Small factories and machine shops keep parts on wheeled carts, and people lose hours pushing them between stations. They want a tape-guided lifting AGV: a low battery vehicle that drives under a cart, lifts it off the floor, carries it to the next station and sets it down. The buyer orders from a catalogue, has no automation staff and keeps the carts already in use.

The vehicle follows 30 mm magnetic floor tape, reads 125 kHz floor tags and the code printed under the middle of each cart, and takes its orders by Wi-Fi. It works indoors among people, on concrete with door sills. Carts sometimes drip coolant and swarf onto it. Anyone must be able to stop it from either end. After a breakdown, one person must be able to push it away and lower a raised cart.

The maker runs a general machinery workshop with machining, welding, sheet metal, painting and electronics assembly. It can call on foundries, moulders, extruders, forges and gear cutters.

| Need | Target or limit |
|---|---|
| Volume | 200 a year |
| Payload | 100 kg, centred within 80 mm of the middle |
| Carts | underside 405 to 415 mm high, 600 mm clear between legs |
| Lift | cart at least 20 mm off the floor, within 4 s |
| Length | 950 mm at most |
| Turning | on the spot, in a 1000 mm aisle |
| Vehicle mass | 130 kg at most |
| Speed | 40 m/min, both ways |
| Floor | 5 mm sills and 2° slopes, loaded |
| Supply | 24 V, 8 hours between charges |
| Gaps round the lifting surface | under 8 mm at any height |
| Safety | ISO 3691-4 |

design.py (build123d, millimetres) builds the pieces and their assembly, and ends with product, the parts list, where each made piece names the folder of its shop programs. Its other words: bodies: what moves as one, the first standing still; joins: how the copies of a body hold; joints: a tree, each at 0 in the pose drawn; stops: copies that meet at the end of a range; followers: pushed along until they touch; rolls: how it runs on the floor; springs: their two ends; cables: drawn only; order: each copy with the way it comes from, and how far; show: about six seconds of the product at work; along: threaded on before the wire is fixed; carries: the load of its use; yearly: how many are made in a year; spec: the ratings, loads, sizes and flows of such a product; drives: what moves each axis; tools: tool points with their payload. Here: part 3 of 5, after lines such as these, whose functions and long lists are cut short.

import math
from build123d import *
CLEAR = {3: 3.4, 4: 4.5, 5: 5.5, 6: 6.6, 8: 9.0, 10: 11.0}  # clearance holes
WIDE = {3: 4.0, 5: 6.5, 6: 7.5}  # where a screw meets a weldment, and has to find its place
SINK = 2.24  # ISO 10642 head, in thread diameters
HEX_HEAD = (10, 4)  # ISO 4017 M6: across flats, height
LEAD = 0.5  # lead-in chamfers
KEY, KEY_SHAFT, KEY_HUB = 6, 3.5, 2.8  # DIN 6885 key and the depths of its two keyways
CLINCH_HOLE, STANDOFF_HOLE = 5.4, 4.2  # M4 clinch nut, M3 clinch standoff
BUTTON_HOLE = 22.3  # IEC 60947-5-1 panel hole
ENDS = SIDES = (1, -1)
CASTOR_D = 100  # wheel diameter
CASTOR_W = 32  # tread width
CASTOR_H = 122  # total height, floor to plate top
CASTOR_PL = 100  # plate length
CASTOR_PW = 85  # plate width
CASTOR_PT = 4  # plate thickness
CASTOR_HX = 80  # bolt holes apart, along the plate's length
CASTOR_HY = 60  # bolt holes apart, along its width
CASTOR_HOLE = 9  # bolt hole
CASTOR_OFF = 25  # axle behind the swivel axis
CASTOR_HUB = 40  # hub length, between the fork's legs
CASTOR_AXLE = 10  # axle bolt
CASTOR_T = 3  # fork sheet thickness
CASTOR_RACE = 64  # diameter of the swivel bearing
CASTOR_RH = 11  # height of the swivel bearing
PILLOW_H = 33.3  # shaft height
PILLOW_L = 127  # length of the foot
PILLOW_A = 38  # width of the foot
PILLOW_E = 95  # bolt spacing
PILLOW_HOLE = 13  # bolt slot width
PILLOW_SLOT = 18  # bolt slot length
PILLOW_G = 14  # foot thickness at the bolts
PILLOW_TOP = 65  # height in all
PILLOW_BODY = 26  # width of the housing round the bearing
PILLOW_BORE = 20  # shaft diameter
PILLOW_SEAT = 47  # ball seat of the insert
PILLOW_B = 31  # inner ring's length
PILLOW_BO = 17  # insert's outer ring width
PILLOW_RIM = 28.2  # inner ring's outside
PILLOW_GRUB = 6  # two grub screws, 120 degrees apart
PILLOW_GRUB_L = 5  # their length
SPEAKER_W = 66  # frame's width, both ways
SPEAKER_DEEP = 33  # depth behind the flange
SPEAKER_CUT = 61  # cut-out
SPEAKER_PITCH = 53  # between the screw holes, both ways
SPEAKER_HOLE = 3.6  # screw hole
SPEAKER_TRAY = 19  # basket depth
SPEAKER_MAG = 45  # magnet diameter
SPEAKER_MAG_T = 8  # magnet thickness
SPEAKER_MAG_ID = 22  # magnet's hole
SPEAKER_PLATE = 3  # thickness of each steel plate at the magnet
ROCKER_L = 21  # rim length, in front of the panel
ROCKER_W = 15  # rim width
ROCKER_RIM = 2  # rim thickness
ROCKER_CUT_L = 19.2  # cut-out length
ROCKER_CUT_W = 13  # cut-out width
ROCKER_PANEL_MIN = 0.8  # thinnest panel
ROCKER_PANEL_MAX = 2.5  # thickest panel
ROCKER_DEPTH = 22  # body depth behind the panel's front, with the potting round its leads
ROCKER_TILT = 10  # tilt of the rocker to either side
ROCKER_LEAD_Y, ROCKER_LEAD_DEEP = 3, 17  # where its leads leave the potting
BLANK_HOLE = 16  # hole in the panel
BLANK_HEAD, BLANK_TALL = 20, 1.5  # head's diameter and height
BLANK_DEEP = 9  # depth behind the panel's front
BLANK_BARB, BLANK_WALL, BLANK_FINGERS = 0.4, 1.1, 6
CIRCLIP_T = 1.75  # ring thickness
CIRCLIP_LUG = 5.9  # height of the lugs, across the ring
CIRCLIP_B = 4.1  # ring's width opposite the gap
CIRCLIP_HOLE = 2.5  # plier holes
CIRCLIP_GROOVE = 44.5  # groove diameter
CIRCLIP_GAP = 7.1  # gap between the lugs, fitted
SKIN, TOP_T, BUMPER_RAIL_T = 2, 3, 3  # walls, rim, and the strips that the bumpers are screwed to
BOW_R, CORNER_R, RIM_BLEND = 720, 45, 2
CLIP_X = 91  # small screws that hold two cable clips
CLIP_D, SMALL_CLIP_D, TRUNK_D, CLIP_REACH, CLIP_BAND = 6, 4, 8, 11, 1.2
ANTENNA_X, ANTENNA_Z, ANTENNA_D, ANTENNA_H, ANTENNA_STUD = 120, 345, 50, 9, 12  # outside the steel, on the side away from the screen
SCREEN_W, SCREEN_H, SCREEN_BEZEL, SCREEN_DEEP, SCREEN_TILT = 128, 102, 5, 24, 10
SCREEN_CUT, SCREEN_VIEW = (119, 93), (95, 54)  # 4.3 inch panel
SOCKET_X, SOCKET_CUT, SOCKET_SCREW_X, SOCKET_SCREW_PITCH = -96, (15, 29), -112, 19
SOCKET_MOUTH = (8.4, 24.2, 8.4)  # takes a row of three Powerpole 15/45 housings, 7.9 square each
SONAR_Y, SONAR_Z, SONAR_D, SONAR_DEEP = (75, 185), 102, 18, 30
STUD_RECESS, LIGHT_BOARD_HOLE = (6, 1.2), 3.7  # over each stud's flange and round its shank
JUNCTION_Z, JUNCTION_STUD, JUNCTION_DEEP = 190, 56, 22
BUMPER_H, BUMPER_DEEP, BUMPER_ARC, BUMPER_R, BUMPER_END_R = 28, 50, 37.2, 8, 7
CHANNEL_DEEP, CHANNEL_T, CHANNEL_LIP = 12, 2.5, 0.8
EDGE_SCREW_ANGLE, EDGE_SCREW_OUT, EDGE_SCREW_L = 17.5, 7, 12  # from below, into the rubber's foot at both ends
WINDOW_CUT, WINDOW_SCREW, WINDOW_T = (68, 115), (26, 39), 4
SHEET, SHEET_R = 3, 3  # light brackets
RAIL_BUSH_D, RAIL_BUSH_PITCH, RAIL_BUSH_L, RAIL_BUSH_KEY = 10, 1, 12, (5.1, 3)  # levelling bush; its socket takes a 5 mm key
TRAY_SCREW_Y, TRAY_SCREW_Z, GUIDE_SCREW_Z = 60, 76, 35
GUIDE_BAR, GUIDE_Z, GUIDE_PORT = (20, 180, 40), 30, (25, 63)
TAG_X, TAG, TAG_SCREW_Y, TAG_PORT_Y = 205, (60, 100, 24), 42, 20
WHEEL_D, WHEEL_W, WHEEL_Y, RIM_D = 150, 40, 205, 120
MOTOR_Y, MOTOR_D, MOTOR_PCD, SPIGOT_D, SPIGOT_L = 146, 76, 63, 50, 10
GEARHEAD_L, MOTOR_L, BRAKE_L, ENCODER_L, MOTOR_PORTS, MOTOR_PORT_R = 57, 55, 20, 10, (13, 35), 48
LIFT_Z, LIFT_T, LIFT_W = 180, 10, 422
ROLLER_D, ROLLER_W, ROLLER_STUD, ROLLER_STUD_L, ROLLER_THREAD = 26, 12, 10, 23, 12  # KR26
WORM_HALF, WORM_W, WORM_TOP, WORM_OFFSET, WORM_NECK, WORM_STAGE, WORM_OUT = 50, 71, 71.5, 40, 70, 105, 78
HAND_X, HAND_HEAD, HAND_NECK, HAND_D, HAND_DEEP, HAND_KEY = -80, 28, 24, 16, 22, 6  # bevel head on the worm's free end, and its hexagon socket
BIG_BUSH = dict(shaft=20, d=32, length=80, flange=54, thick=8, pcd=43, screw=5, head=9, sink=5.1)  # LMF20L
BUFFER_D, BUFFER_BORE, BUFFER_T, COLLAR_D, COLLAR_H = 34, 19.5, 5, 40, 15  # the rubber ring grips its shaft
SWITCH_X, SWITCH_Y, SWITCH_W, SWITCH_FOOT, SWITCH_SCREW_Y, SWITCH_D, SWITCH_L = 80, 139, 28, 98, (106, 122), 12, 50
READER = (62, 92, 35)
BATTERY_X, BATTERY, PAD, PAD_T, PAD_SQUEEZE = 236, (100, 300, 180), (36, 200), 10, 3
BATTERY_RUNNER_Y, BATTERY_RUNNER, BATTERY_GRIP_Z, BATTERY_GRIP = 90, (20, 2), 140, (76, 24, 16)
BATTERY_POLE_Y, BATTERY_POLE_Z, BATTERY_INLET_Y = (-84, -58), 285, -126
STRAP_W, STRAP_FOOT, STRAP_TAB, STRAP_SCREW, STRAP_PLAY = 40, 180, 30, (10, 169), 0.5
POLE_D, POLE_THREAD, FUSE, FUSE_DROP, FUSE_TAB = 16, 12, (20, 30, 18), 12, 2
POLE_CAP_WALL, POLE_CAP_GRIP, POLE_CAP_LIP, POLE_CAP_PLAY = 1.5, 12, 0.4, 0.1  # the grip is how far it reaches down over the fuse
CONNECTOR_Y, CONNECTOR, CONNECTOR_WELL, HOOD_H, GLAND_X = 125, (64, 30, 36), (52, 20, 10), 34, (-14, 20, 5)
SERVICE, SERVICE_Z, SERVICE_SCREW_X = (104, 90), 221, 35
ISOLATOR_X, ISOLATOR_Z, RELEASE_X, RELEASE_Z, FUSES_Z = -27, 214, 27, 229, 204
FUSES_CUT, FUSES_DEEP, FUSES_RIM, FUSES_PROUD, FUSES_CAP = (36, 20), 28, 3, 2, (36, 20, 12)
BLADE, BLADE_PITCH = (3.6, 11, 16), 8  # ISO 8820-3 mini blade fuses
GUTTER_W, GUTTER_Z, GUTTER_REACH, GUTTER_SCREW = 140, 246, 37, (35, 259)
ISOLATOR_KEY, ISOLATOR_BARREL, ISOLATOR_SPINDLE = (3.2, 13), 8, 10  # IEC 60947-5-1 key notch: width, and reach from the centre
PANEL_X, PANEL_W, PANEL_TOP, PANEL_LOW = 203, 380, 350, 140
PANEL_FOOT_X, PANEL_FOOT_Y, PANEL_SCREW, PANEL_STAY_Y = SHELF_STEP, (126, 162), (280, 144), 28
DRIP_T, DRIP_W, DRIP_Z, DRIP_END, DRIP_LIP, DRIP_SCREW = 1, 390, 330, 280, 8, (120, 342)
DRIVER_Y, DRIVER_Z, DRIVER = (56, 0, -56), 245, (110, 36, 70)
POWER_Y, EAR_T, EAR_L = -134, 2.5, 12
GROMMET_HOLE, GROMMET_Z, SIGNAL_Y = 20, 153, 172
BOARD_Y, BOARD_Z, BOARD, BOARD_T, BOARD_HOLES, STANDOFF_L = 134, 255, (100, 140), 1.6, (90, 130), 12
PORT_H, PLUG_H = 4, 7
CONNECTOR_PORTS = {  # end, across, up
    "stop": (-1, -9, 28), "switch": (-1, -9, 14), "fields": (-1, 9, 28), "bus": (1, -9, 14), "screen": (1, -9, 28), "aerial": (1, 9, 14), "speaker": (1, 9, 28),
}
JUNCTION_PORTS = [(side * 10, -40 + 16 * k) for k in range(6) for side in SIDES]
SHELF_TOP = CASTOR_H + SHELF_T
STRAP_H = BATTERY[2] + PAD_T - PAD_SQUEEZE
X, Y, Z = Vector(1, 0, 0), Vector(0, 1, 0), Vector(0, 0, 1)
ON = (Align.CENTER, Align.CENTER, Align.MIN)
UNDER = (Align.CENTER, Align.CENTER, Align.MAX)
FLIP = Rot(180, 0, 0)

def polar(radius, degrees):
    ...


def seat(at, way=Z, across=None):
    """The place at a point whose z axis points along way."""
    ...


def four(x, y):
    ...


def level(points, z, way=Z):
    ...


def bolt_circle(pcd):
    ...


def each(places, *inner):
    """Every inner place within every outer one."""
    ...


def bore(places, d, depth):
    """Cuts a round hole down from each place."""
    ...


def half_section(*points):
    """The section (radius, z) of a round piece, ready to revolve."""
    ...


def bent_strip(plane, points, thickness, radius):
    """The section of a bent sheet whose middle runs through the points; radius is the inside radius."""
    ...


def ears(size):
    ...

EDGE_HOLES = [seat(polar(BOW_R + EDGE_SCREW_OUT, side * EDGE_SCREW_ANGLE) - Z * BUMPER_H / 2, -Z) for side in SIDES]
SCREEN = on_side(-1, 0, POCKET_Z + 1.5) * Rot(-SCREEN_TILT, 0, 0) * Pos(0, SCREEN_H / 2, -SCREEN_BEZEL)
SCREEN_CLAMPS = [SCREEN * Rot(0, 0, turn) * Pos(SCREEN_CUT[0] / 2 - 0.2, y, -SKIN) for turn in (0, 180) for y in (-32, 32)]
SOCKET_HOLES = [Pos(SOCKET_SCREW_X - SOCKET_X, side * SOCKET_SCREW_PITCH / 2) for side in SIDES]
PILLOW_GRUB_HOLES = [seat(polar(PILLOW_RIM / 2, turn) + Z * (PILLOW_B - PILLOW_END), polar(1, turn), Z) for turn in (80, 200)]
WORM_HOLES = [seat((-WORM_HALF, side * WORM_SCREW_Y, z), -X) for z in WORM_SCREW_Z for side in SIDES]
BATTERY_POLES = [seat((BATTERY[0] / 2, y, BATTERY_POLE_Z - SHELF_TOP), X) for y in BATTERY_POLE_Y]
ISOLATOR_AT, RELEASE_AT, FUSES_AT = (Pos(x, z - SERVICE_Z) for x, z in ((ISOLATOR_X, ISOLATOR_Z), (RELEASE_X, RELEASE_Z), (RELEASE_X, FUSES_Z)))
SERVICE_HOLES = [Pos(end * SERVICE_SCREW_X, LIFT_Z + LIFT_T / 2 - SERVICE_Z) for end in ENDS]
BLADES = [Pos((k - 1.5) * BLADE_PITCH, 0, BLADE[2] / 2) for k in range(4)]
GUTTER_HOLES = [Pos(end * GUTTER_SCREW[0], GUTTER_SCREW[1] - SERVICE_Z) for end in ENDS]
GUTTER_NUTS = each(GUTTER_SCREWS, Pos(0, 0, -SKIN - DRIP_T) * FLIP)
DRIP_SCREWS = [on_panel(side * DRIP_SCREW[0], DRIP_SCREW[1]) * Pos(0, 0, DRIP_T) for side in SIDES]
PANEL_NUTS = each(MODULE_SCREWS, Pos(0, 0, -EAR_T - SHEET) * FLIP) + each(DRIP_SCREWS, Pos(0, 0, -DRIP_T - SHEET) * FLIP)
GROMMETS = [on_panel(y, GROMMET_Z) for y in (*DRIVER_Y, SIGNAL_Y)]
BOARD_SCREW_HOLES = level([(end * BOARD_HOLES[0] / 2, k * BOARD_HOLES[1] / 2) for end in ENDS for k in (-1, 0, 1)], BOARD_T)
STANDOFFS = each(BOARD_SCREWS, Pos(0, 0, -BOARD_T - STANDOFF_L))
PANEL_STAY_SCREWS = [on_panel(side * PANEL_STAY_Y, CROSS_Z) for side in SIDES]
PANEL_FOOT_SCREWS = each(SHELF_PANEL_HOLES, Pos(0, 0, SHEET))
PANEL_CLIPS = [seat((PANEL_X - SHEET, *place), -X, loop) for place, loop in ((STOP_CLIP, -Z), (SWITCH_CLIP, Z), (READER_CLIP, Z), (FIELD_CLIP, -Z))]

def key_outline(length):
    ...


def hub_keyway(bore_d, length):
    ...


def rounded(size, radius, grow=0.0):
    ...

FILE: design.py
# ================================================================ electrics
def make_battery_strap():
    side, end = (BATTERY[k] / 2 + STRAP_PLAY + SHEET / 2 for k in (1, 0))
    top, foot = STRAP_H + SHEET / 2, SHEET / 2
    with BuildPart() as strap:
        line = [(-STRAP_FOOT, foot), (-side, foot), (-side, top), (side, top), (side, foot), (STRAP_FOOT, foot)]
        extrude(bent_strip(Plane.YZ, line, SHEET, SHEET_R), STRAP_W / 2, both=True)
        line = [(-end, top - STRAP_TAB), (-end, top), (end, top), (end, top - STRAP_TAB)]
        extrude(bent_strip(Plane.XZ, line, SHEET, SHEET_R), STRAP_W / 2, both=True)
        bore(level(four(*STRAP_SCREW), SHEET), CLEAR[5], SHEET)
    return strap.part


def make_battery_pad():
    with BuildPart() as pad:
        extrude(rounded(PAD, 3), -PAD_T)
    return pad.part


def make_service_plate():
    """Holds the isolator, the fuses and the brake release behind the hatch."""
    with BuildPart() as plate:
        with BuildSketch():
            RectangleRounded(*SERVICE, 4)
            with Locations(RELEASE_AT):
                Rectangle(ROCKER_CUT_L + 0.2, ROCKER_CUT_W, mode=Mode.SUBTRACT)
            with Locations(FUSES_AT):
                RectangleRounded(*FUSES_CUT, 0.5, mode=Mode.SUBTRACT)
        extrude(amount=-SKIN)
        bore([ISOLATOR_AT], BUTTON_HOLE, SKIN)
        with Locations(ISOLATOR_AT):
            Box(*ISOLATOR_KEY, SKIN, align=(Align.CENTER, Align.MIN, Align.MAX), mode=Mode.SUBTRACT)
        bore(SERVICE_HOLES, CLEAR[5], SKIN)
        bore(GUTTER_HOLES, CLEAR[3], SKIN)
    return plate.part


def make_switch_gutter():
    """Lies under the deck's gap and the skirt, and leads what falls in past both ends of the service plate."""
    back, floor = -LIFT_W / 2 + DRIP_T / 2, GUTTER_Z + DRIP_T / 2
    lip = back + GUTTER_REACH - DRIP_T
    with BuildPart() as gutter:
        line = [(back, SERVICE_Z + SERVICE[1] / 2), (back, floor), (lip, floor), (lip, GUTTER_Z + DRIP_LIP)]
        extrude(bent_strip(Plane.YZ, line, DRIP_T, DRIP_T), GUTTER_W / 2, both=True)
        bore(GUTTER_NUTS, CLEAR[3], DRIP_T)
    return gutter.part


def make_electrical_panel():
    middle, foot = PANEL_X - SHEET / 2, SHELF_TOP + SHEET / 2
    with BuildPart() as panel:
        with BuildSketch(Plane.YZ.offset(PANEL_X)):
            with Locations((0, PANEL_LOW)):
                RectangleRounded(PANEL_W, PANEL_TOP - PANEL_LOW, 5, align=(Align.CENTER, Align.MIN))
        extrude(amount=-SHEET)
        line = [(middle, PANEL_LOW + 1), (middle, foot), (PANEL_FOOT_X, foot)]
        for side in SIDES:
            strip = bent_strip(Plane.XZ.offset(side * sum(PANEL_FOOT_Y) / 2), line, SHEET, SHEET_R)
            extrude(strip, (PANEL_FOOT_Y[1] - PANEL_FOOT_Y[0]) / 2, both=True)
        bore(PANEL_NUTS, CLINCH_HOLE, SHEET)
        bore(each(STANDOFFS, FLIP), STANDOFF_HOLE, SHEET)
        bore(GROMMETS, GROMMET_HOLE, SHEET)
        bore(PANEL_CLIPS, 3, SHEET)
        bore(PANEL_STAY_SCREWS, WIDE[6], SHEET)
        bore(PANEL_FOOT_SCREWS, WIDE[5], SHEET)
    return panel.part


def make_drip_tray():
    """A gutter under the deck's gap and the skirt: it leads what falls in past both ends of the panel."""
    back, floor, lip = PANEL_X + DRIP_T / 2, DRIP_Z + DRIP_T / 2, DRIP_END - DRIP_T / 2
    with BuildPart() as tray:
        line = [(back, PANEL_TOP), (back, floor), (lip, floor), (lip, DRIP_Z + DRIP_LIP)]
        extrude(bent_strip(Plane.XZ, line, DRIP_T, DRIP_T), DRIP_W / 2, both=True)
        bore(DRIP_SCREWS, CLEAR[4], DRIP_T)
    return tray.part


def make_control_board():
    with BuildPart() as board:
        extrude(rounded(BOARD, 3), BOARD_T)
        bore(BOARD_SCREW_HOLES, 3.2, BOARD_T)
    return board.part


# ================================================================ bought: fasteners
def key_socket(z, across_flats, depth):
    with BuildSketch(Plane.XY.offset(z - depth)) as socket:
        RegularPolygon(across_flats / 2, 6, major_radius=False)
    extrude(socket.sketch, depth, mode=Mode.SUBTRACT)


def shank(size, length):
    return [(0, -length), (0.4 * size, -length), (size / 2, 0.1 * size - length)]


def make_cap_screw(size, length):
    """ISO 4762."""
    head, key = {3: (5.5, 2.5), 4: (7, 3), 5: (8.5, 4), 6: (10, 5), 8: (13, 6), 10: (16, 8)}[size]
    with BuildPart() as screw:
        revolve(half_section(*shank(size, length), (size / 2, 0), (head / 2, 0), (head / 2, 0.9 * size), (head / 2 - 0.1 * size, size), (0, size)), Axis.Z)
        key_socket(size, key, 0.55 * size)
    return screw.part


def make_button_screw(size, length):
    """ISO 7380."""
    with BuildPart() as screw:
        with BuildSketch(Plane.XZ):
            with BuildLine():
                Polyline((0.4 * size, 0.55 * size), (0, 0.55 * size), *shank(size, length), (size / 2, 0), (0.95 * size, 0), (0.95 * size, 0.08 * size))
                RadiusArc((0.4 * size, 0.55 * size), (0.95 * size, 0.08 * size), size)
            make_face()
        revolve(axis=Axis.Z)
        key_socket(0.55 * size, (size + 1) / 2, 0.35 * size)
    return screw.part


def make_flush_screw(size, length):
    """ISO 10642."""
    with BuildPart() as screw:
        revolve(half_section(*shank(size, length), (size / 2, (1 - SINK) * size / 2), (SINK * size / 2, 0), (0, 0)), Axis.Z)
        key_socket(0, {3: 2, 6: 4, 10: 6}[size], 0.4 * size)
    return screw.part


def make_hex_screw(length):
    """ISO 4017 M6."""
    with BuildPart() as screw:
        with BuildSketch():
            RegularPolygon(HEX_HEAD[0] / 2, 6, major_radius=False)
        extrude(amount=HEX_HEAD[1])
        revolve(half_section(*shank(6, length), (3, 0), (0, 0)), Axis.Z)
    return screw.part


def make_rail_bush():
    """A key through the wall's hole runs it out until its face meets the shell; the shell's screw then goes into it."""
    r = RAIL_BUSH_D / 2
    with BuildPart() as bush:
        revolve(half_section((2.5, -RAIL_BUSH_L), (r - LEAD, -RAIL_BUSH_L), (r, LEAD - RAIL_BUSH_L), (r, -LEAD), (r - LEAD, 0), (2.5, 0)), Axis.Z)
        key_socket(0, *RAIL_BUSH_KEY)
    return bush.part


def make_set_screw(length):
    """ISO 4026 M6."""
    with BuildPart() as screw:
        revolve(half_section(*shank(6, length), (3, 0), (0, 0)), Axis.Z)
        key_socket(0, 3, 3)
    return screw.part


def make_nut(size, across_flats, height):
    with BuildPart() as nut:
        with BuildSketch():
            RegularPolygon(across_flats / 2, 6, major_radius=False)
            Circle(size / 2, mode=Mode.SUBTRACT)
        extrude(amount=height)
    return nut.part


def make_lock_nut():
    """ISO 10511 M3."""
    with BuildPart() as nut:
        add(make_nut(3, 5.5, 2.4))
        revolve(half_section((1.5, 2.4), (2.6, 2.4), (2.2, 4), (1.5, 4)), Axis.Z)
    return nut.part


def make_ring(inside, outside, height):
    """Washers, spacers, standoffs and bearing rings."""
    with BuildPart() as ring:
        Cylinder(outside / 2, height, align=ON)
        bore([FLIP], inside, height)
    return ring.part


def make_clinch_nut():
    with BuildPart() as nut:
        revolve(half_section((2, -0.9), (CLINCH_HOLE / 2, -0.9), (CLINCH_HOLE / 2, 0), (3.95, 0), (3.95, 2), (2, 2)), Axis.Z)
    return nut.part


def make_key(length):
    with BuildPart() as key:
        extrude(key_outline(length), KEY)
    return key.part


def clip_loop(d):
    """The middle of a clip's loop, from its screw."""
    return CLIP_REACH, d / 2 + CLIP_BAND


def make_cable_clip(d):
    with BuildPart() as clip:
        with BuildSketch(Plane.XZ):
            with Locations((-5, 0)):
                Rectangle(CLIP_REACH + 5, 2 * CLIP_BAND, align=(Align.MIN, Align.MIN))
            with Locations(clip_loop(d)):
                Circle(d / 2 + CLIP_BAND)
                Circle(d / 2, mode=Mode.SUBTRACT)
        extrude(amount=5, both=True)
        bore([FLIP], CLEAR[3], 2 * CLIP_BAND)
    return clip.part


def make_grommet():
    """An open nylon bushing that snaps into the panel."""
    body, bore_r = GROMMET_HOLE / 2 - 0.1, GROMMET_HOLE / 2 - 1.6
    with BuildPart() as grommet:
        revolve(half_section((bore_r, 1.6), (body + 2, 1.6), (body + 2, 0), (body, 0), (body, -SHEET - 0.05), (body + 0.5, -SHEET - 0.05), (body - 0.5, -10), (bore_r, -10)), Axis.Z)
        with PolarLocations(0, 2, angular_range=180):  # slits, so that its barbs can give
            Box(2 * GROMMET_HOLE, 1.5, 10, align=UNDER, mode=Mode.SUBTRACT)
    return grommet.part


def make_hole_plug():
    head, body = BLANK_HEAD / 2, BLANK_HOLE / 2 - 0.05
    with BuildPart() as plug:
        revolve(half_section(
            (0, BLANK_TALL), (head - LEAD, BLANK_TALL), (head, BLANK_TALL - LEAD), (head, 0), (body, 0), (body, -SKIN), (body + BLANK_BARB, -SKIN - 0.3),
            (body - 0.5, -BLANK_DEEP), (body - BLANK_WALL, -BLANK_DEEP), (body - BLANK_WALL, 0), (0, 0),
        ), Axis.Z)
        with PolarLocations(body, BLANK_FINGERS):  # slots between its fingers
            Box(4, 1.8, BLANK_DEEP, align=UNDER, mode=Mode.SUBTRACT)
    return plug.part


# ================================================================ bought: running gear
def make_tyre():
    with BuildPart() as tyre:
        Cylinder(WHEEL_D / 2, WHEEL_W, align=ON)
        fillet(tyre.edges().filter_by(GeomType.CIRCLE), 4)
        bore([FLIP], RIM_D + 6, WHEEL_W)
    return tyre.part


def make_ball_bush(shaft, d, length, flange, thick, pcd, screw, head, sink):
    """The flange's seat lies on z = 0, the sleeve above it."""
    with BuildPart() as bush:
        revolve(half_section(
            (shaft / 2 + 0.02, -thick), (flange / 2, -thick), (flange / 2, 0), (d / 2, 0), (d / 2, length - thick - LEAD),
            (d / 2 - LEAD, length - thick), (shaft / 2 + 0.02, length - thick),
        ), Axis.Z)
        bore(bolt_circle(pcd), CLEAR[screw], thick)
        bore(each(bolt_circle(pcd), Pos(0, 0, sink - thick)), head, sink)
    return bush.part


def make_roller_stud():
    r, top = ROLLER_STUD / 2, ROLLER_W + 1.4
    with BuildPart() as stud:
        revolve(half_section(*shank(ROLLER_STUD, ROLLER_STUD_L), (r, 0), (9.5, 0), (9.5, 0.6), (7.5, 0.6), (7.5, top - 0.6), (9.5, top - 0.6), (9.5, top), (0, top)), Axis.Z)
        key_socket(top, 5, 4)
    return stud.part


def make_shaft_collar():
    with BuildPart() as collar:
        Cylinder(COLLAR_D / 2, COLLAR_H, align=ON)
        bore([FLIP], BIG_BUSH["shaft"], COLLAR_H)
        Box(COLLAR_D, 1.6, COLLAR_H, align=(Align.MIN, Align.CENTER, Align.MIN), mode=Mode.SUBTRACT)
        with Locations(seat((14.5, 0, COLLAR_H / 2), Y)):  # its clamping screw
            Cylinder(3, 20)
            with Locations((0, 0, 8)):
                Cylinder(4.5, 6, align=ON)
    return collar.part


# ================================================================ bought: gearmotors
def sockets(places, d):
    """Keyed sockets that stand out of a housing."""
    with Locations(*places):
        Cylinder(d / 2, PORT_H, align=ON)


GEARHEAD_THREAD, OUTPUT_D, OUTPUT_DEEP = 12, 30, 36


def make_gearhead():
    with BuildPart() as gearhead:
        Cylinder(MOTOR_D / 2, GEARHEAD_L, align=UNDER)
        Cylinder(SPIGOT_D / 2 - 0.01, SPIGOT_L, align=ON)
        chamfer(gearhead.edges().sort_by(Axis.Z)[-1], LEAD)
        bore([Pos(0, 0, SPIGOT_L)], OUTPUT_D + 0.2, SPIGOT_L + OUTPUT_DEEP + 0.1)
        bore(bolt_circle(MOTOR_PCD), 5, GEARHEAD_THREAD)
    return gearhead.part


def make_hollow_output(bore_d, length):
    with BuildPart() as output:
        Cylinder(OUTPUT_D / 2, length, align=ON)
        bore([FLIP], bore_d, length)
        hub_keyway(bore_d, length)
    return output.part


def make_motor():
    """Brushless, with the sockets for power and brake, and for the encoder, on one side."""
    with BuildPart() as motor:
        with BuildSketch() as section:
            Rectangle(MOTOR_D, MOTOR_D)
            chamfer(section.vertices(), 14)
        extrude(amount=-MOTOR_L)
        for z, d in zip(MOTOR_PORTS, (16, 12)):
            with Locations(seat((MOTOR_PORT_R, 0, -z), X)):
                Cylinder(d / 2, 12, align=UNDER)
    return motor.part


def make_motor_cap(d, start, length):
    """The brake, or the encoder behind it."""
    with BuildPart() as cap:
        with Locations((0, 0, -start)):
            Cylinder(d / 2, length, align=UNDER)
        chamfer(cap.edges().sort_by(Axis.Z)[0], 2)
    return cap.part


WORM_THREAD = 12


def make_worm_box():
    with BuildPart() as box:
        with BuildSketch(Plane.XZ):
            with Locations((0, -WORM_HALF)):
                RectangleRounded(2 * WORM_HALF, WORM_HALF + WORM_TOP, 10, align=(Align.CENTER, Align.MIN))
        extrude(amount=WORM_W / 2, both=True)
        with Locations(seat((0, 0, 0), Y)):
            Cylinder(30, WORM_W + 3)
            Cylinder(OUTPUT_D / 2 + 0.1, WORM_OUT, mode=Mode.SUBTRACT)
        with Locations(seat((WORM_HALF - 10, 0, WORM_OFFSET), X)):  # neck and first stage
            Cylinder(28, WORM_NECK - WORM_HALF + 10, align=ON)
        with Locations(seat((WORM_NECK, 0, WORM_OFFSET), X)):
            Cylinder(MOTOR_D / 2, WORM_STAGE - WORM_NECK, align=ON)
        bore(WORM_HOLES, 6, WORM_THREAD)
    return box.part

def make_hand_drive_head():
    """A bevel pair on the worm's free end; its gears aren't drawn"""
    with BuildPart() as head:
        extrude(rounded((HAND_HEAD, HAND_HEAD), 4), -HAND_HEAD)
        with Locations(seat((0, 0, -HAND_HEAD / 2), X)):
            Cylinder(HAND_NECK / 2, -HAND_X - WORM_HALF, align=ON)
        bore([Location()], HAND_D + 0.2, HAND_DEEP + 0.1)
    return head.part


def make_hand_drive():
    with BuildPart() as socket:
        Cylinder(HAND_D / 2, HAND_DEEP, align=UNDER)
        key_socket(0, HAND_KEY + 0.1, 14)
        Cone(HAND_KEY / 2, HAND_D / 2 - 1, 4, align=UNDER, mode=Mode.SUBTRACT)  # funnel for the key
    return socket.part


# ================================================================ bought: controls and sensors on the shell
BARREL_D, BARREL_L, CONTACTS, CONTACTS_DEEP = 22, 13, (30, 38), 47
STOP_TRAVEL, START_TRAVEL = 5, 4


def make_stop_body():
    with BuildPart() as body:
        Cylinder(25, 0.8, align=ON)
        Cylinder(13.5, 12, align=ON)
        Cylinder(BARREL_D / 2, BARREL_L, align=UNDER)
        bore([Pos(0, 0, 12)], 18.3, STOP_TRAVEL + 3)
    return body.part


def make_stop_head():
    with BuildPart() as head:
        with Locations((0, 0, 12 + STOP_TRAVEL)):
            Cylinder(18, 13, align=ON)
        fillet(head.edges().sort_by(Axis.Z)[-1], 4)
        fillet(head.edges().sort_by(Axis.Z)[0], 1.5)
        with Locations((0, 0, 9.5)):
            Cylinder(9, 10, align=ON)
    return head.part


def make_start_body():
    with BuildPart() as body:
        Cylinder(15, 5, align=ON)
        Cylinder(BARREL_D / 2, BARREL_L, align=UNDER)
        bore([Pos(0, 0, 5)], 18.3, START_TRAVEL + 2)
    return body.part


def make_start_bezel():
    with BuildPart() as bezel:
        revolve(half_section((11.4, 5), (14, 5), (14, 12), (12.8, 13.2), (11.4, 13.2)), Axis.Z)
    return bezel.part


def make_start_button():
    with BuildPart() as button:
        revolve(half_section((0, 3.5), (9, 3.5), (9, 5 + START_TRAVEL), (11.25, 5 + START_TRAVEL), (11.25, 12.6), (10.5, 13.2), (0, 13.2)), Axis.Z)
    return button.part


def make_selector_body():
    with BuildPart() as body:
        with Locations(seat((0, -16, 11), X)):  # loop for a lock-out tag
            Torus(9, 1.4)
        bore([Pos(0, 0, 30)], 27, 30)
        Cylinder(16, 5, align=ON)
        Cylinder(BARREL_D / 2, BARREL_L, align=UNDER)
        bore([Pos(0, 0, 5)], 12.2, 8)
    return body.part


def make_selector_knob():
    with BuildPart() as knob:
        with Locations((0, 0, 5.1)):
            Cylinder(13, 17, align=ON)
        chamfer(knob.edges().sort_by(Axis.Z)[-1], 1.5)
        bore([Pos(polar(13.6, 30 * k) + Z * 23) for k in range(12)], 3, 13)  # flutes
        with Locations((0, 0, -2.9)):  # its spindle
            Cylinder(6, 9, align=ON)
    return knob.part


def make_contact_block():
    with BuildPart() as block:
        with Locations((0, 0, -BARREL_L)):
            Box(CONTACTS[0], CONTACTS[0], 6, align=UNDER)
        with Locations((0, 0, -BARREL_L - 6)):
            with GridLocations(10, 0, 2, 1):
                Box(9.7, CONTACTS[1], CONTACTS_DEEP - BARREL_L - 6, align=UNDER)
        bore([Pos(x, y, -CONTACTS_DEEP) * FLIP for x, y in four(5, 14)], 6.5, 2)  # terminal screws
    return block.part


def make_sonar():
    with BuildPart() as sonar:
        Cylinder(11, 1, align=ON)
        chamfer(sonar.edges().sort_by(Axis.Z)[-1], 0.6)
        Cylinder(SONAR_D / 2, SONAR_DEEP, align=UNDER)
    return sonar.part


def make_snap_in(cut, deep, rim, proud):
    """An instrument that snaps into a rectangular cut-out in the 2 mm wall."""
    with BuildPart() as unit:
        extrude(rounded(cut, 1, 2 * rim), proud)
        extrude(rounded(cut, 2, -0.3), -deep)
        with BuildSketch(Plane.YZ):  # barbs above and below
            barb = cut[1] / 2 + 0.4
            Polygon((-barb + 0.6, -SKIN - 4), (barb - 0.6, -SKIN - 4), (barb, -SKIN - 0.05), (-barb, -SKIN - 0.05), align=None)
        extrude(amount=4, both=True)
    return unit.part


SCREEN_PORT = seat((SCREEN_CUT[0] / 2 - 0.2, -8, -14), X)


def make_screen():
    with BuildPart() as screen:
        extrude(rounded((SCREEN_W, SCREEN_H), 4), SCREEN_BEZEL)
        chamfer(screen.edges().group_by(Axis.Z)[-1], 1)
        extrude(rounded(SCREEN_CUT, 2, -0.4), -SCREEN_DEEP)
        with Locations((0, 0, SCREEN_BEZEL)):
            Box(*SCREEN_VIEW, 2, align=UNDER, mode=Mode.SUBTRACT)
        with Locations(*each([SCREEN.inverse()], *SCREEN_CLAMPS)):  # slots for its clamps
            with Locations((0, 0, -8)):
                Box(6, 8, 3, align=UNDER, mode=Mode.SUBTRACT)
    return screen.part


def make_screen_glass():
    with BuildPart() as glass:
        with Locations((0, 0, SCREEN_BEZEL - 2)):
            Box(*SCREEN_VIEW, 1.4, align=ON)
    return glass.part


def make_screen_clamp():
    with BuildPart() as clamp:
        Box(5.5, 12, 14, align=(Align.MIN, Align.CENTER, Align.MAX))
        with Locations((0, 0, -8)):
            Box(5, 7.6, 3, align=UNDER)
    return clamp.part


SOCKET_PORT, SOCKET_THREAD = seat((-CLIP_X - CLIP_REACH - SOCKET_X, 20, -SKIN - 4.3), Y), 8


def make_charge_socket():
    with BuildPart() as socket:
        with Locations((-5, 0, -SKIN)):
            Box(30, 40, 33, align=UNDER)
        with Locations((0, 0, -SKIN)):
            Box(SOCKET_CUT[0] - 0.8, SOCKET_CUT[1] - 0.8, SKIN, align=ON)
        Box(*SOCKET_MOUTH, align=UNDER, mode=Mode.SUBTRACT)
        with Locations((0, 0, -SOCKET_MOUTH[2])):
            with GridLocations(0, 7.9, 1, 3):  # plus, pilot and minus lie deep in their housings
                Box(6, 3, 10, align=UNDER, mode=Mode.SUBTRACT)
        bore(each(SOCKET_HOLES, Pos(0, 0, -SKIN)), 3, SOCKET_THREAD)
        sockets([SOCKET_PORT], 8)
    return socket.part


JUNCTION_TRUNKS = [seat((side * 20, y, 11), side * X) for y in (35, 15) for side in SIDES]


def make_junction_box():
    with BuildPart() as box:
        extrude(rounded((40, 98), 4), JUNCTION_DEEP)
        extrude(rounded((16, 2 * JUNCTION_STUD + 12), 5), 4)
        holes = [Pos(0, side * JUNCTION_STUD) * FLIP for side in SIDES]
        bore(holes, WIDE[3], 4)
        bore(holes, *STUD_RECESS)
        sockets([Pos(x, y, JUNCTION_DEEP) for x, y in JUNCTION_PORTS] + JUNCTION_TRUNKS, 10)
    return box.part


def make_bumper_edge():
    """A rubber sensing edge; its foot snaps into the channel, clears the screw heads and is pinned by a screw at each end."""
    foot, neck, body, lip = BUMPER_H / 2 - CHANNEL_T - 0.1, BUMPER_H / 2 - CHANNEL_T - CHANNEL_LIP - 0.1, BUMPER_H / 2, CHANNEL_DEEP - 2.1
    half = [(CHANNEL_T + 2, 4), (CHANNEL_T + 0.1, 4), (CHANNEL_T + 0.1, foot - 2), (lip, foot), (lip, neck), (CHANNEL_DEEP + 0.1, neck), (CHANNEL_DEEP + 0.1, body), (BUMPER_DEEP, body)]
    with BuildPart() as edge:
        with BuildSketch(Plane.XZ.rotated((0, 0, -BUMPER_ARC / 2))) as section:
            Polygon(*[(BOW_R + r, -z) for r, z in half], *[(BOW_R + r, z) for r, z in half[::-1]], align=None)
            fillet(section.vertices().group_by(Axis.X)[-1], BUMPER_R)
        revolve(axis=Axis.Z, revolution_arc=BUMPER_ARC)
        ends = edge.faces().sort_by(Axis.Y)
        fillet([e for face in (ends[0], ends[-1]) for e in face.edges() if e.center().length > BOW_R + 2 * CHANNEL_DEEP], BUMPER_END_R)
        bore(EDGE_HOLES, 4.2, EDGE_SCREW_L + 1)
    return edge.part


# ================================================================ bought: electrics inside
def make_module(size, ports):
    """A potted or cased unit with two screw ears and its terminals in front."""
    with BuildPart() as module:
        extrude(rounded(size, 2), size[2])
        extrude(rounded((size[0] + 2 * EAR_L, 16), 3), EAR_T)
        bore(ears(size), CLEAR[4], EAR_T)
        if ports:
            sockets([Pos(x, y, size[2]) for x, y in ports], 9)
    return module.part


FUSE_PORT = seat((0, -FUSE_DROP - FUSE[1], FUSE[2] / 2), -Y)


def make_main_fuse():
    """Its tab is bolted to the plus pole, so that no lead is left unfused."""
    with BuildPart() as fuse:
        with Locations((0, -FUSE_DROP, 0)):
            Box(*FUSE, align=(Align.CENTER, Align.MAX, Align.MIN))
            Box(POLE_D, FUSE_DROP + POLE_D / 2, FUSE_TAB, align=(Align.CENTER, Align.MIN, Align.MIN))
        bore([FLIP], CLEAR[6], FUSE_TAB)
        sockets([FUSE_PORT], 12)
    return fuse.part


def make_pole_cap():
    """Keeps wet swarf off the plus pole, which lies ahead of the fuse. Its rim meets the battery's case, and two lips catch behind the fuse."""
    low, top, deep = -FUSE_DROP - POLE_CAP_GRIP, POLE_D / 2 + 1, PORT_H + FUSE[2] + POLE_CAP_PLAY
    with BuildPart() as cap:
        with Locations((0, low, -PORT_H)):
            Box(FUSE[0] + 2 * POLE_CAP_WALL, top + POLE_CAP_WALL - low, deep + POLE_CAP_WALL, align=(Align.CENTER, Align.MIN, Align.MIN))
            Box(FUSE[0], top - low, deep, align=(Align.CENTER, Align.MIN, Align.MIN), mode=Mode.SUBTRACT)
        with Locations(*[(side * FUSE[0] / 2, low, -POLE_CAP_PLAY) for side in SIDES]):
            Box(2 * POLE_CAP_LIP, POLE_CAP_GRIP - 2, 1.2, align=(Align.CENTER, Align.MIN, Align.MAX))
    return cap.part


CONNECTOR_SOCKETS = {name: seat((end * CONNECTOR[0] / 2, y, z), end * X) for name, (end, y, z) in CONNECTOR_PORTS.items()}
GLANDS = [Pos(x, 0, HOOD_H) for x in GLAND_X]


def make_shell_connector():
    with BuildPart() as housing:
        add(make_module(CONNECTOR, []))
        extrude(Pos(0, 0, CONNECTOR[2]) * rounded(CONNECTOR_WELL, 2), -CONNECTOR_WELL[2], mode=Mode.SUBTRACT)
        sockets(CONNECTOR_SOCKETS.values(), 9)
    return housing.part


def make_shell_plug():
    # Its latch and its keyed contacts aren't drawn
    with BuildPart() as hood:
        extrude(rounded(CONNECTOR, 2), HOOD_H)
        chamfer(hood.edges().group_by(Axis.Z)[-1], 1.5)
        extrude(rounded(CONNECTOR_WELL, 2, -0.4), LEAD - CONNECTOR_WELL[2])
        chamfer(hood.edges().group_by(Axis.Z)[0], 1)
        for gland, d in zip(GLANDS, (16, 9, 9)):
            sockets([gland], d)
    return hood.part


DRIVER_PORTS = {
    "supply": Pos(14, 0, DRIVER[2]), "motor": seat((2 - DRIVER[0] / 2, 0, 52), -X), "encoder": seat((2 - DRIVER[0] / 2, 0, 28), -X),
    "bus in": seat((DRIVER[0] / 2 - 2, -8, 22), X), "bus out": seat((DRIVER[0] / 2 - 2, 8, 22), X),
    "release in": seat((DRIVER[0] / 2 - 2, 8, 52), X), "release out": seat((DRIVER[0] / 2 - 2, -8, 52), X),
    "safe in": Pos(32, 8, DRIVER[2]), "safe out": Pos(32, -8, DRIVER[2]), "limit in": Pos(46, 8, DRIVER[2]), "limit out": Pos(46, -8, DRIVER[2]),
}


def make_driver():
    with BuildPart() as driver:
        add(make_module(DRIVER, []))
        with Locations(*[(0, DRIVER[1] / 2, z) for z in range(10, 64, 7)]):  # cooling fins
            Box(DRIVER[0], 8, 4, mode=Mode.SUBTRACT)
        sockets(DRIVER_PORTS.values(), 11)
    return driver.part


BATTERY_PORT = seat((BATTERY[0] / 2, BATTERY_INLET_Y, BATTERY_POLE_Z - SHELF_TOP), X)


def make_battery():
    runner_w, runner_h = BATTERY_RUNNER
    with BuildPart() as battery:
        extrude(Pos(0, 0, runner_h) * rounded(BATTERY, 6), BATTERY[2] - runner_h)
        chamfer(battery.edges().group_by(Axis.Z)[-1], 2)
        with Locations(*[(0, side * BATTERY_RUNNER_Y) for side in SIDES]):
            Box(BATTERY[0], runner_w, runner_h, align=ON)
        with Locations(*[seat((0, side * BATTERY[1] / 2, BATTERY_GRIP_Z), side * Y) for side in SIDES]):  # a grip in each end
            Box(*BATTERY_GRIP, align=UNDER, mode=Mode.SUBTRACT)
        sockets(BATTERY_POLES + [BATTERY_PORT], POLE_D)
        bore([BATTERY_POLES[0] * Pos(0, 0, PORT_H)], 6, POLE_THREAD)
    return battery.part


ISOLATOR_POLES, ISOLATOR_AUXILIARY = ([seat((end * 20, z - ISOLATOR_Z, -ROCKER_LEAD_DEEP), end * X) for end in ENDS] for z in (FUSES_Z, RELEASE_Z))


def make_isolator():
    with BuildPart() as isolator:
        extrude(Pos(0, 0, -SKIN) * rounded((40, 40), 4), -28)
        with Locations((0, 0, -SKIN)):
            Cylinder(BARREL_D / 2, SKIN + ISOLATOR_BARREL, align=ON)
            Box(ISOLATOR_KEY[0] - 0.4, ISOLATOR_KEY[1] - 0.4, SKIN - 0.2, align=(Align.CENTER, Align.MIN, Align.MIN))
        bore([Pos(0, 0, ISOLATOR_BARREL)], ISOLATOR_SPINDLE + 0.2, ISOLATOR_BARREL)
        sockets(ISOLATOR_POLES, 12)
        sockets(ISOLATOR_AUXILIARY, 7)
    return isolator.part


def make_isolator_handle():
    # It goes on after the nut; the switch's own catch and detents, which hold it, aren't drawn
    with BuildPart() as handle:
        spindle, disc = ISOLATOR_SPINDLE / 2, ISOLATOR_BARREL + 0.1
        revolve(half_section((0, 0.1), (spindle, 0.1), (spindle, disc), (16, disc), (16, 11), (0, 11)), Axis.Z)
        extrude(Pos(0, 0, 11) * rounded((8, 32), 3), 11)
    return handle.part


FUSES_PORTS = [seat((end * (FUSES_CUT[0] / 2 - 1), 0, -ROCKER_LEAD_DEEP), end * X) for end in ENDS]


def make_fuse_holder():
    with BuildPart() as holder:
        add(make_snap_in(FUSES_CUT, FUSES_DEEP, FUSES_RIM, FUSES_PROUD))
        with Locations(*BLADES):
            Box(*BLADE, align=UNDER, mode=Mode.SUBTRACT)
        sockets(FUSES_PORTS, 12)
    return holder.part


def make_blade_fuse():
    # Its two blades aren't drawn
    with BuildPart() as fuse:
        Box(*BLADE, align=UNDER)
    return fuse.part


def make_fuse_cap():
    with BuildPart() as cap:
        extrude(rounded(FUSES_CAP, 3), FUSES_CAP[2])
        fillet(cap.edges().group_by(Axis.Z)[-1], 1.5)
        extrude(rounded(FUSES_CAP, 1.5, -3), FUSES_CAP[2] - 1.5, mode=Mode.SUBTRACT)
    return cap.part


GUIDE_BAR_PORT = seat((0, GUIDE_PORT[0], GUIDE_PORT[1] - GUIDE_Z), -X)


def make_guide_bar():
    with BuildPart() as bar:
        Box(*GUIDE_BAR, align=(Align.MIN, Align.CENTER, Align.MIN))
        chamfer(bar.edges().filter_by(Axis.X).group_by(Axis.Z)[-1], 6)
        bore([seat((GUIDE_BAR[0], side * TRAY_SCREW_Y, GUIDE_SCREW_Z - GUIDE_Z), X) for side in SIDES], CLEAR[4], GUIDE_BAR[0])
        sockets([GUIDE_BAR_PORT], 10)
    return bar.part


def make_tag_reader():
    holes = [Pos(0, side * TAG_SCREW_Y, -TAG[2]) * FLIP for side in SIDES]
    with BuildPart() as reader:
        extrude(rounded(TAG, 5), -TAG[2])
        bore(holes, CLEAR[4], TAG[2])
        bore(holes, 8, TAG[2] - GUIDE_BAR[0])
        sockets([Pos(0, TAG_PORT_Y)], 10)
    return reader.part


def make_antenna():
    with BuildPart() as antenna:
        Cylinder(ANTENNA_D / 2, ANTENNA_H, align=UNDER)
        fillet(antenna.edges().sort_by(Axis.Z)[0], 6)
        Cylinder(ANTENNA_STUD / 2, ANTENNA_STUD, align=ON)
    return antenna.part


READER_PORT, READER_THREAD = seat((0, READER[1] / 2, -18), Y), 8


def make_code_reader():
    with BuildPart() as reader:
        extrude(rounded(READER, 5), -READER[2])
        bore([Location()], 22, 4)  # lens
        bore(level(four(*WINDOW_SCREW), 0), 3, READER_THREAD)
        sockets([READER_PORT], 10)
    return reader.part


def make_proximity_switch():
    with BuildPart() as switch:
        Cylinder(SWITCH_D / 2, SWITCH_L, align=UNDER)
        chamfer(switch.edges().filter_by(GeomType.CIRCLE), LEAD)
    return switch.part


# ================================================================ bought: catalogue units
def make_castor_plate():
    with BuildPart() as plate:
        with Locations((0, 0, -CASTOR_PT / 2)):
            Box(CASTOR_PL, CASTOR_PW, CASTOR_PT)
        fillet(plate.edges().filter_by(Axis.Z), 2.5 * CASTOR_PT)
        with GridLocations(CASTOR_HX, CASTOR_HY, 2, 2):
            Hole(CASTOR_HOLE / 2)
        with Locations((0, 0, -CASTOR_PT)):  # upper ball race
            Cone(0.36 * CASTOR_RACE, 0.46 * CASTOR_RACE, 0.45 * CASTOR_RH, rotation=(180, 0, 0), align=(Align.CENTER, Align.CENTER, Align.MIN))
        floor = CASTOR_PT + CASTOR_RH + CASTOR_T
        Cylinder(CASTOR_AXLE / 2 + 1, floor + 0.2, align=UNDER)  # king pin, riveted under the fork
        with Locations((0, 0, -floor - 0.2)):
            Cone(0.8 * CASTOR_AXLE + 1, 0.6 * CASTOR_AXLE, 0.3 * CASTOR_AXLE, rotation=(180, 0, 0), align=(Align.CENTER, Align.CENTER, Align.MIN))
        Cylinder(0.8 * CASTOR_AXLE, CASTOR_PT, mode=Mode.SUBTRACT)  # the pin's head lies sunk in the plate
    return plate.part


def make_castor_fork():
    top, axle = -CASTOR_PT - CASTOR_RH, CASTOR_D / 2 - CASTOR_H
    with BuildPart() as fork:
        with BuildSketch(Plane.YZ):  # bent sheet: a crown and two legs
            with Locations((0, top - CASTOR_H)):
                RectangleRounded(CASTOR_HUB + 2 * CASTOR_T, 2 * CASTOR_H, 2.5 * CASTOR_T)
                RectangleRounded(CASTOR_HUB, 2 * CASTOR_H - 2 * CASTOR_T, 1.5 * CASTOR_T, mode=Mode.SUBTRACT)
        extrude(amount=2 * CASTOR_D, both=True)
        with BuildSketch(Plane.XZ):  # outline from the side
            with Locations((-CASTOR_OFF, axle)):
                Circle(1.3 * CASTOR_AXLE)
            with Locations((0, top - CASTOR_RH / 2)):
                Rectangle(CASTOR_RACE, CASTOR_RH)
            make_hull()
        extrude(amount=CASTOR_D, both=True, mode=Mode.INTERSECT)
        with Locations((0, 0, top)):  # lower ball race
            Cone(CASTOR_RACE / 2, 0.46 * CASTOR_RACE, 0.5 * CASTOR_RH, align=(Align.CENTER, Align.CENTER, Align.MIN))
        with Locations((0, 0, top)):
            Cylinder(CASTOR_AXLE / 2 + 1.1, 3 * CASTOR_RH, mode=Mode.SUBTRACT)
        with Locations(Location((-CASTOR_OFF, 0, axle), (90, 0, 0))):
            Cylinder(CASTOR_AXLE / 2, CASTOR_HUB + 2 * CASTOR_T + 1.6 * CASTOR_AXLE)
        for side in (-1, 1):  # bolt head and nut
            with BuildSketch(Plane((-CASTOR_OFF, side * (CASTOR_HUB / 2 + CASTOR_T), axle), (1, 0, 0), (0, side, 0))):
                RegularPolygon(0.8 * CASTOR_AXLE, 6, major_radius=False)
            extrude(amount=0.65 * CASTOR_AXLE)
    return fork.part


def make_castor_wheel():
    with BuildPart() as wheel:
        with Locations(Location((-CASTOR_OFF, 0, CASTOR_D / 2 - CASTOR_H), (90, 0, 0))):
            Cylinder(CASTOR_D / 2, CASTOR_W)
        fillet(wheel.edges().filter_by(GeomType.CIRCLE), 0.16 * CASTOR_W)
        for side in (-1, 1):
            with Locations(Location((-CASTOR_OFF, side * CASTOR_W / 2, CASTOR_D / 2 - CASTOR_H), (90, 0, 0))):
                Cylinder(0.38 * CASTOR_D, 0.06 * CASTOR_W, mode=Mode.SUBTRACT)  # the rim lies in from the tread
                Cylinder(0.33 * CASTOR_D, 0.6 * CASTOR_W, mode=Mode.SUBTRACT)
        with Locations(Location((-CASTOR_OFF, 0, CASTOR_D / 2 - CASTOR_H), (90, 0, 0))):
            Cylinder(0.9 * CASTOR_AXLE + 2, CASTOR_HUB - 0.4)
            Cylinder(CASTOR_AXLE / 2 + 0.1, 2 * CASTOR_HUB, mode=Mode.SUBTRACT)
    return wheel.part


def make_pillow_housing():
    hub = PILLOW_TOP - PILLOW_H
    with BuildPart() as housing:
        with BuildSketch():
            RectangleRounded(PILLOW_L, PILLOW_A, 0.3 * PILLOW_A)
        extrude(amount=PILLOW_G)
        fillet(housing.edges().group_by(Axis.Z)[-1], 2)
        with BuildSketch(Plane.XZ):
            with Locations((0, PILLOW_H)):
                Circle(hub)
            Polygon((-1.12 * hub, 0.5 * PILLOW_G), (1.12 * hub, 0.5 * PILLOW_G), (hub, PILLOW_H), (-hub, PILLOW_H), align=None)
        extrude(amount=PILLOW_BODY / 2, both=True)
        split(bisect_by=Plane.XY)  # nothing hangs below the foot
        with Locations(Pos(0, 0, PILLOW_H) * Rot(0, 40, 0)):  # the grease nipple
            Cylinder(3.5, hub + 3, align=(Align.CENTER, Align.CENTER, Align.MIN))
            Cylinder(2.2, hub + 7, align=(Align.CENTER, Align.CENTER, Align.MIN))
        with Locations((0, 0, PILLOW_H)):
            Sphere(PILLOW_SEAT / 2 + 0.2, mode=Mode.SUBTRACT)  # the insert swivels in this seat
        with Locations((0, PILLOW_BODY / 2, PILLOW_H)):
            Box(PILLOW_BO + 0.6, PILLOW_BODY, PILLOW_SEAT + 0.4, mode=Mode.SUBTRACT)  # the insert goes in here, turned on edge
        Box(1.7 * hub, PILLOW_A - 14, 0.6 * PILLOW_G, mode=Mode.SUBTRACT)  # hollow below
        with BuildSketch():
            with Locations((-PILLOW_E / 2, 0), (PILLOW_E / 2, 0)):
                SlotOverall(PILLOW_SLOT, PILLOW_HOLE)
        extrude(amount=PILLOW_G, mode=Mode.SUBTRACT)
    return housing.part


def make_pillow_outer_ring():
    with BuildPart() as ring:
        Sphere(PILLOW_SEAT / 2)
        Cylinder(PILLOW_SEAT, PILLOW_BO, mode=Mode.INTERSECT)
        Cylinder(PILLOW_RIM / 2 + 0.05, PILLOW_BO, mode=Mode.SUBTRACT)
        with Locations((0, 0, -PILLOW_BO / 2), (0, 0, PILLOW_BO / 2)):
            Cylinder(0.2 * PILLOW_RIM + 0.3 * PILLOW_SEAT, 2.4, mode=Mode.SUBTRACT)  # the seals lie a little deep
    return Location((0, 0, PILLOW_H), (90, 0, 0)) * ring.part


def make_pillow_inner_ring():
    with BuildPart() as ring:
        Cylinder(PILLOW_RIM / 2, PILLOW_B, align=(Align.CENTER, Align.CENTER, Align.MIN))
        chamfer(ring.edges().filter_by(GeomType.CIRCLE), 0.6)
        Cylinder(PILLOW_BORE / 2, 3 * PILLOW_B, mode=Mode.SUBTRACT)
        bore(PILLOW_GRUB_HOLES, PILLOW_GRUB, PILLOW_GRUB_L)
    return ring.part


def make_speaker_frame():
    a, b = SPEAKER_CUT / 2 - 1.5, min(SPEAKER_MAG / 2 + 3, SPEAKER_CUT / 2 - 2)
    with BuildPart() as frame:
        with BuildSketch(Plane.XZ):  # 0.8 mm sheet, pressed to a bowl
            with BuildLine():
                Polyline((0, -SPEAKER_TRAY), (b, -SPEAKER_TRAY), (a + 0.9, 0), (a + 0.9, 0.8), (a, 0.8), (b - 0.9, -SPEAKER_TRAY + 0.8), (0, -SPEAKER_TRAY + 0.8), close=True)
            make_face()
        revolve(axis=Axis.Z)
        with PolarLocations((a + b) / 2, 4):
            with Locations((0, 0, -SPEAKER_TRAY * 0.48)):
                Box(12, SPEAKER_CUT * 0.42, SPEAKER_TRAY * 0.5, mode=Mode.SUBTRACT)  # windows behind the cone
        with BuildSketch():
            with BuildSketch(mode=Mode.PRIVATE) as rounds:
                Circle(SPEAKER_W / 2)
                with GridLocations(SPEAKER_PITCH, SPEAKER_PITCH, 2, 2):
                    Circle(SPEAKER_HOLE)
            make_hull(rounds.sketch.edges())
            Circle(a, mode=Mode.SUBTRACT)
            with GridLocations(SPEAKER_PITCH, SPEAKER_PITCH, 2, 2):
                Circle(SPEAKER_HOLE / 2, mode=Mode.SUBTRACT)
        extrude(amount=0.8)
        with Locations((0, 0, -SPEAKER_TRAY), (0, 0, -SPEAKER_TRAY - SPEAKER_PLATE - SPEAKER_MAG_T)):
            Cylinder(SPEAKER_MAG / 2 - 1, SPEAKER_PLATE, align=(Align.CENTER, Align.CENTER, Align.MAX))
        with Locations((0, 0, -SPEAKER_TRAY)):
            Cylinder(SPEAKER_MAG_ID / 2 - 2, SPEAKER_DEEP - SPEAKER_TRAY, align=(Align.CENTER, Align.CENTER, Align.MAX))  # the pole
    return frame.part


def make_speaker_magnet():
    with BuildPart() as magnet:
        with Locations((0, 0, -SPEAKER_TRAY - SPEAKER_PLATE)):
            Cylinder(SPEAKER_MAG / 2, SPEAKER_MAG_T, align=(Align.CENTER, Align.CENTER, Align.MAX))
            Cylinder(SPEAKER_MAG_ID / 2, SPEAKER_MAG_T, align=(Align.CENTER, Align.CENTER, Align.MAX), mode=Mode.SUBTRACT)
        chamfer(magnet.edges().filter_by(GeomType.CIRCLE), 0.5)
    return magnet.part


def make_speaker_cone():
    a, c, low, roll = SPEAKER_CUT / 2 - 1.5, SPEAKER_MAG_ID / 2 - 1.4, -SPEAKER_TRAY + 2.5, 0.08 * SPEAKER_W
    with BuildPart() as cone:
        with BuildSketch(Plane.XZ):  # edge, half-round roll, cone and dust cap: one curve drawn twice, 0.4 mm apart
            with BuildLine():
                for z in (0.8, 1.2):
                    Line((a + 1.5, z), (a - 0.5, z))
                    ThreePointArc((a - 0.5, z), (a - 0.5 - roll / 2, z + 0.35 * roll), (a - 0.5 - roll, z))
                    Line((a - 0.5 - roll, z), (c, low + z))
                    ThreePointArc((c, low + z), (c / 2, low + z + 0.26 * c), (0, low + z + 0.35 * c))
                Line((a + 1.5, 0.8), (a + 1.5, 1.2))
                Line((0, low + 0.35 * c + 0.8), (0, low + 0.35 * c + 1.2))
            make_face()
        revolve(axis=Axis.Z)
        with BuildSketch(Plane.XY.offset(0.8)):  # the card ring that holds the edge down
            Circle(SPEAKER_W / 2 - 0.5)
            Circle(a + 0.5, mode=Mode.SUBTRACT)
            with GridLocations(SPEAKER_PITCH, SPEAKER_PITCH, 2, 2):
                Circle(SPEAKER_HOLE, mode=Mode.SUBTRACT)
        extrude(amount=1.2)
    return cone.part


def make_speaker_terminals():
    inner = SPEAKER_MAG / 2 - 0.9
    long = min(SPEAKER_CUT / 2 - 0.8, SPEAKER_MAG / 2 + 8) - inner  # so that the tags pass the cut-out
    with BuildPart() as terminals:
        with Locations((0, -inner, -SPEAKER_TRAY)):
            Box(10, 2.8, 1, align=(Align.CENTER, Align.MAX, Align.MAX))  # fibre board under the bowl's floor
        with Locations((-3, -inner, -SPEAKER_TRAY - 1), (3, -inner, -SPEAKER_TRAY - 1)):
            Box(2.4, long, 0.5, align=(Align.CENTER, Align.MAX, Align.MAX))
    return terminals.part


def make_rocker_housing():
    """Its contacts and the ends of its leads are potted in the body."""
    with BuildPart() as housing:
        with Locations((0, 0, ROCKER_RIM / 2)):
            Box(ROCKER_L, ROCKER_W, ROCKER_RIM)
        fillet(housing.edges().filter_by(Axis.Z), 1)
        chamfer(housing.faces().sort_by(Axis.Z)[-1].edges(), 0.5)
        with Locations((0, 0, -ROCKER_DEPTH / 2)):
            Box(ROCKER_CUT_L - 0.3, ROCKER_CUT_W - 0.3, ROCKER_DEPTH)
        with BuildSketch(Plane.XZ):  # snap wedges at both ends; their slopes take every panel thickness
            end = ROCKER_CUT_L / 2 - 0.2
            Polygon((end, -ROCKER_PANEL_MIN), (end + 0.75, -ROCKER_PANEL_MAX - 0.4), (end, -ROCKER_DEPTH * 0.65), align=None)
            mirror(about=Plane.YZ)
        extrude(amount=ROCKER_CUT_W * 0.22, both=True)
        with Locations((0, 0, -2.5 - ROCKER_L / 10)):  # well for the rocker
            Box(ROCKER_CUT_L - 2.3, ROCKER_CUT_W - 1.7, ROCKER_L, align=(Align.CENTER, Align.CENTER, Align.MIN), mode=Mode.SUBTRACT)
        with Locations(Location((0, 0, ROCKER_RIM / 2), (90, 0, 0))):
            Cylinder(0.65, ROCKER_CUT_W - 0.8, mode=Mode.SUBTRACT)  # the rocker's pivots snap in here
    return housing.part


def make_rocker_rocker():
    r, slope = ROCKER_CUT_L / 2 - 1.3, math.tan(math.radians(ROCKER_TILT))
    top = ROCKER_RIM / 2 + 0.3  # height of the V's bottom above the pivot
    with BuildPart() as level:
        with BuildSketch(Plane.XZ):
            Circle(r)
            Polygon((0, top), (r, top + r * slope), (r, -2), (-r, -2), (-r, top + r * slope), align=None, mode=Mode.INTERSECT)
        extrude(amount=ROCKER_CUT_W / 2 - 1, both=True)
        with Locations(Location((0, 0, 0), (90, 0, 0))):
            Cylinder(0.6, ROCKER_CUT_W - 0.9)
        with BuildSketch(Plane(Location((0.55 * r, 0, top + 0.55 * r * slope), (0, -ROCKER_TILT, 0)))):
            Rectangle(r * 0.4, 0.6)  # I: on
        extrude(amount=-0.2, mode=Mode.SUBTRACT)
        with BuildSketch(Plane(Location((-0.55 * r, 0, top + 0.55 * r * slope), (0, ROCKER_TILT, 0)))):
            Circle(r * 0.2)  # O: off
            Circle(r * 0.2 - 0.5, mode=Mode.SUBTRACT)
        extrude(amount=-0.2, mode=Mode.SUBTRACT)
    with BuildPart() as rocker:
        with Locations(Location((0, 0, ROCKER_RIM / 2), (0, -ROCKER_TILT, 0))):
            add(level.part)
    return rocker.part


def make_circlip_ring():
    outer = CIRCLIP_GROOVE / 2  # it presses on the groove's floor
    reach, across = outer - CIRCLIP_LUG + CIRCLIP_HOLE, CIRCLIP_GAP / 2 + CIRCLIP_HOLE  # a plier hole from the middle of the ring, and of the gap
    turn = math.asin(across / reach)
    with BuildPart() as ring:
        with BuildSketch() as flat:
            Circle(outer + CIRCLIP_B)
            with Locations((0, -0.2 * CIRCLIP_B)):
                Circle(outer - 0.8 * CIRCLIP_B, mode=Mode.SUBTRACT)  # off centre: the ring thins towards its lugs
            with Locations(Location((0, 0, 0), (0, 0, math.degrees(turn)))):
                with Locations((-CIRCLIP_GAP / 4, -outer)):
                    Rectangle(2 * CIRCLIP_HOLE + CIRCLIP_GAP / 2, 2 * CIRCLIP_LUG)
            mirror(about=Plane.YZ)
            Circle(outer, mode=Mode.INTERSECT)
            Rectangle(CIRCLIP_GAP, 2 * outer, align=(Align.CENTER, Align.MAX), mode=Mode.SUBTRACT)
            fillet(flat.vertices(), 0.2 * CIRCLIP_B)
            with Locations(*[(side * across, -reach * math.cos(turn)) for side in (-1, 1)]):
                Circle(CIRCLIP_HOLE / 2, mode=Mode.SUBTRACT)  # for the pliers
        extrude(amount=CIRCLIP_T)
    return ring.part
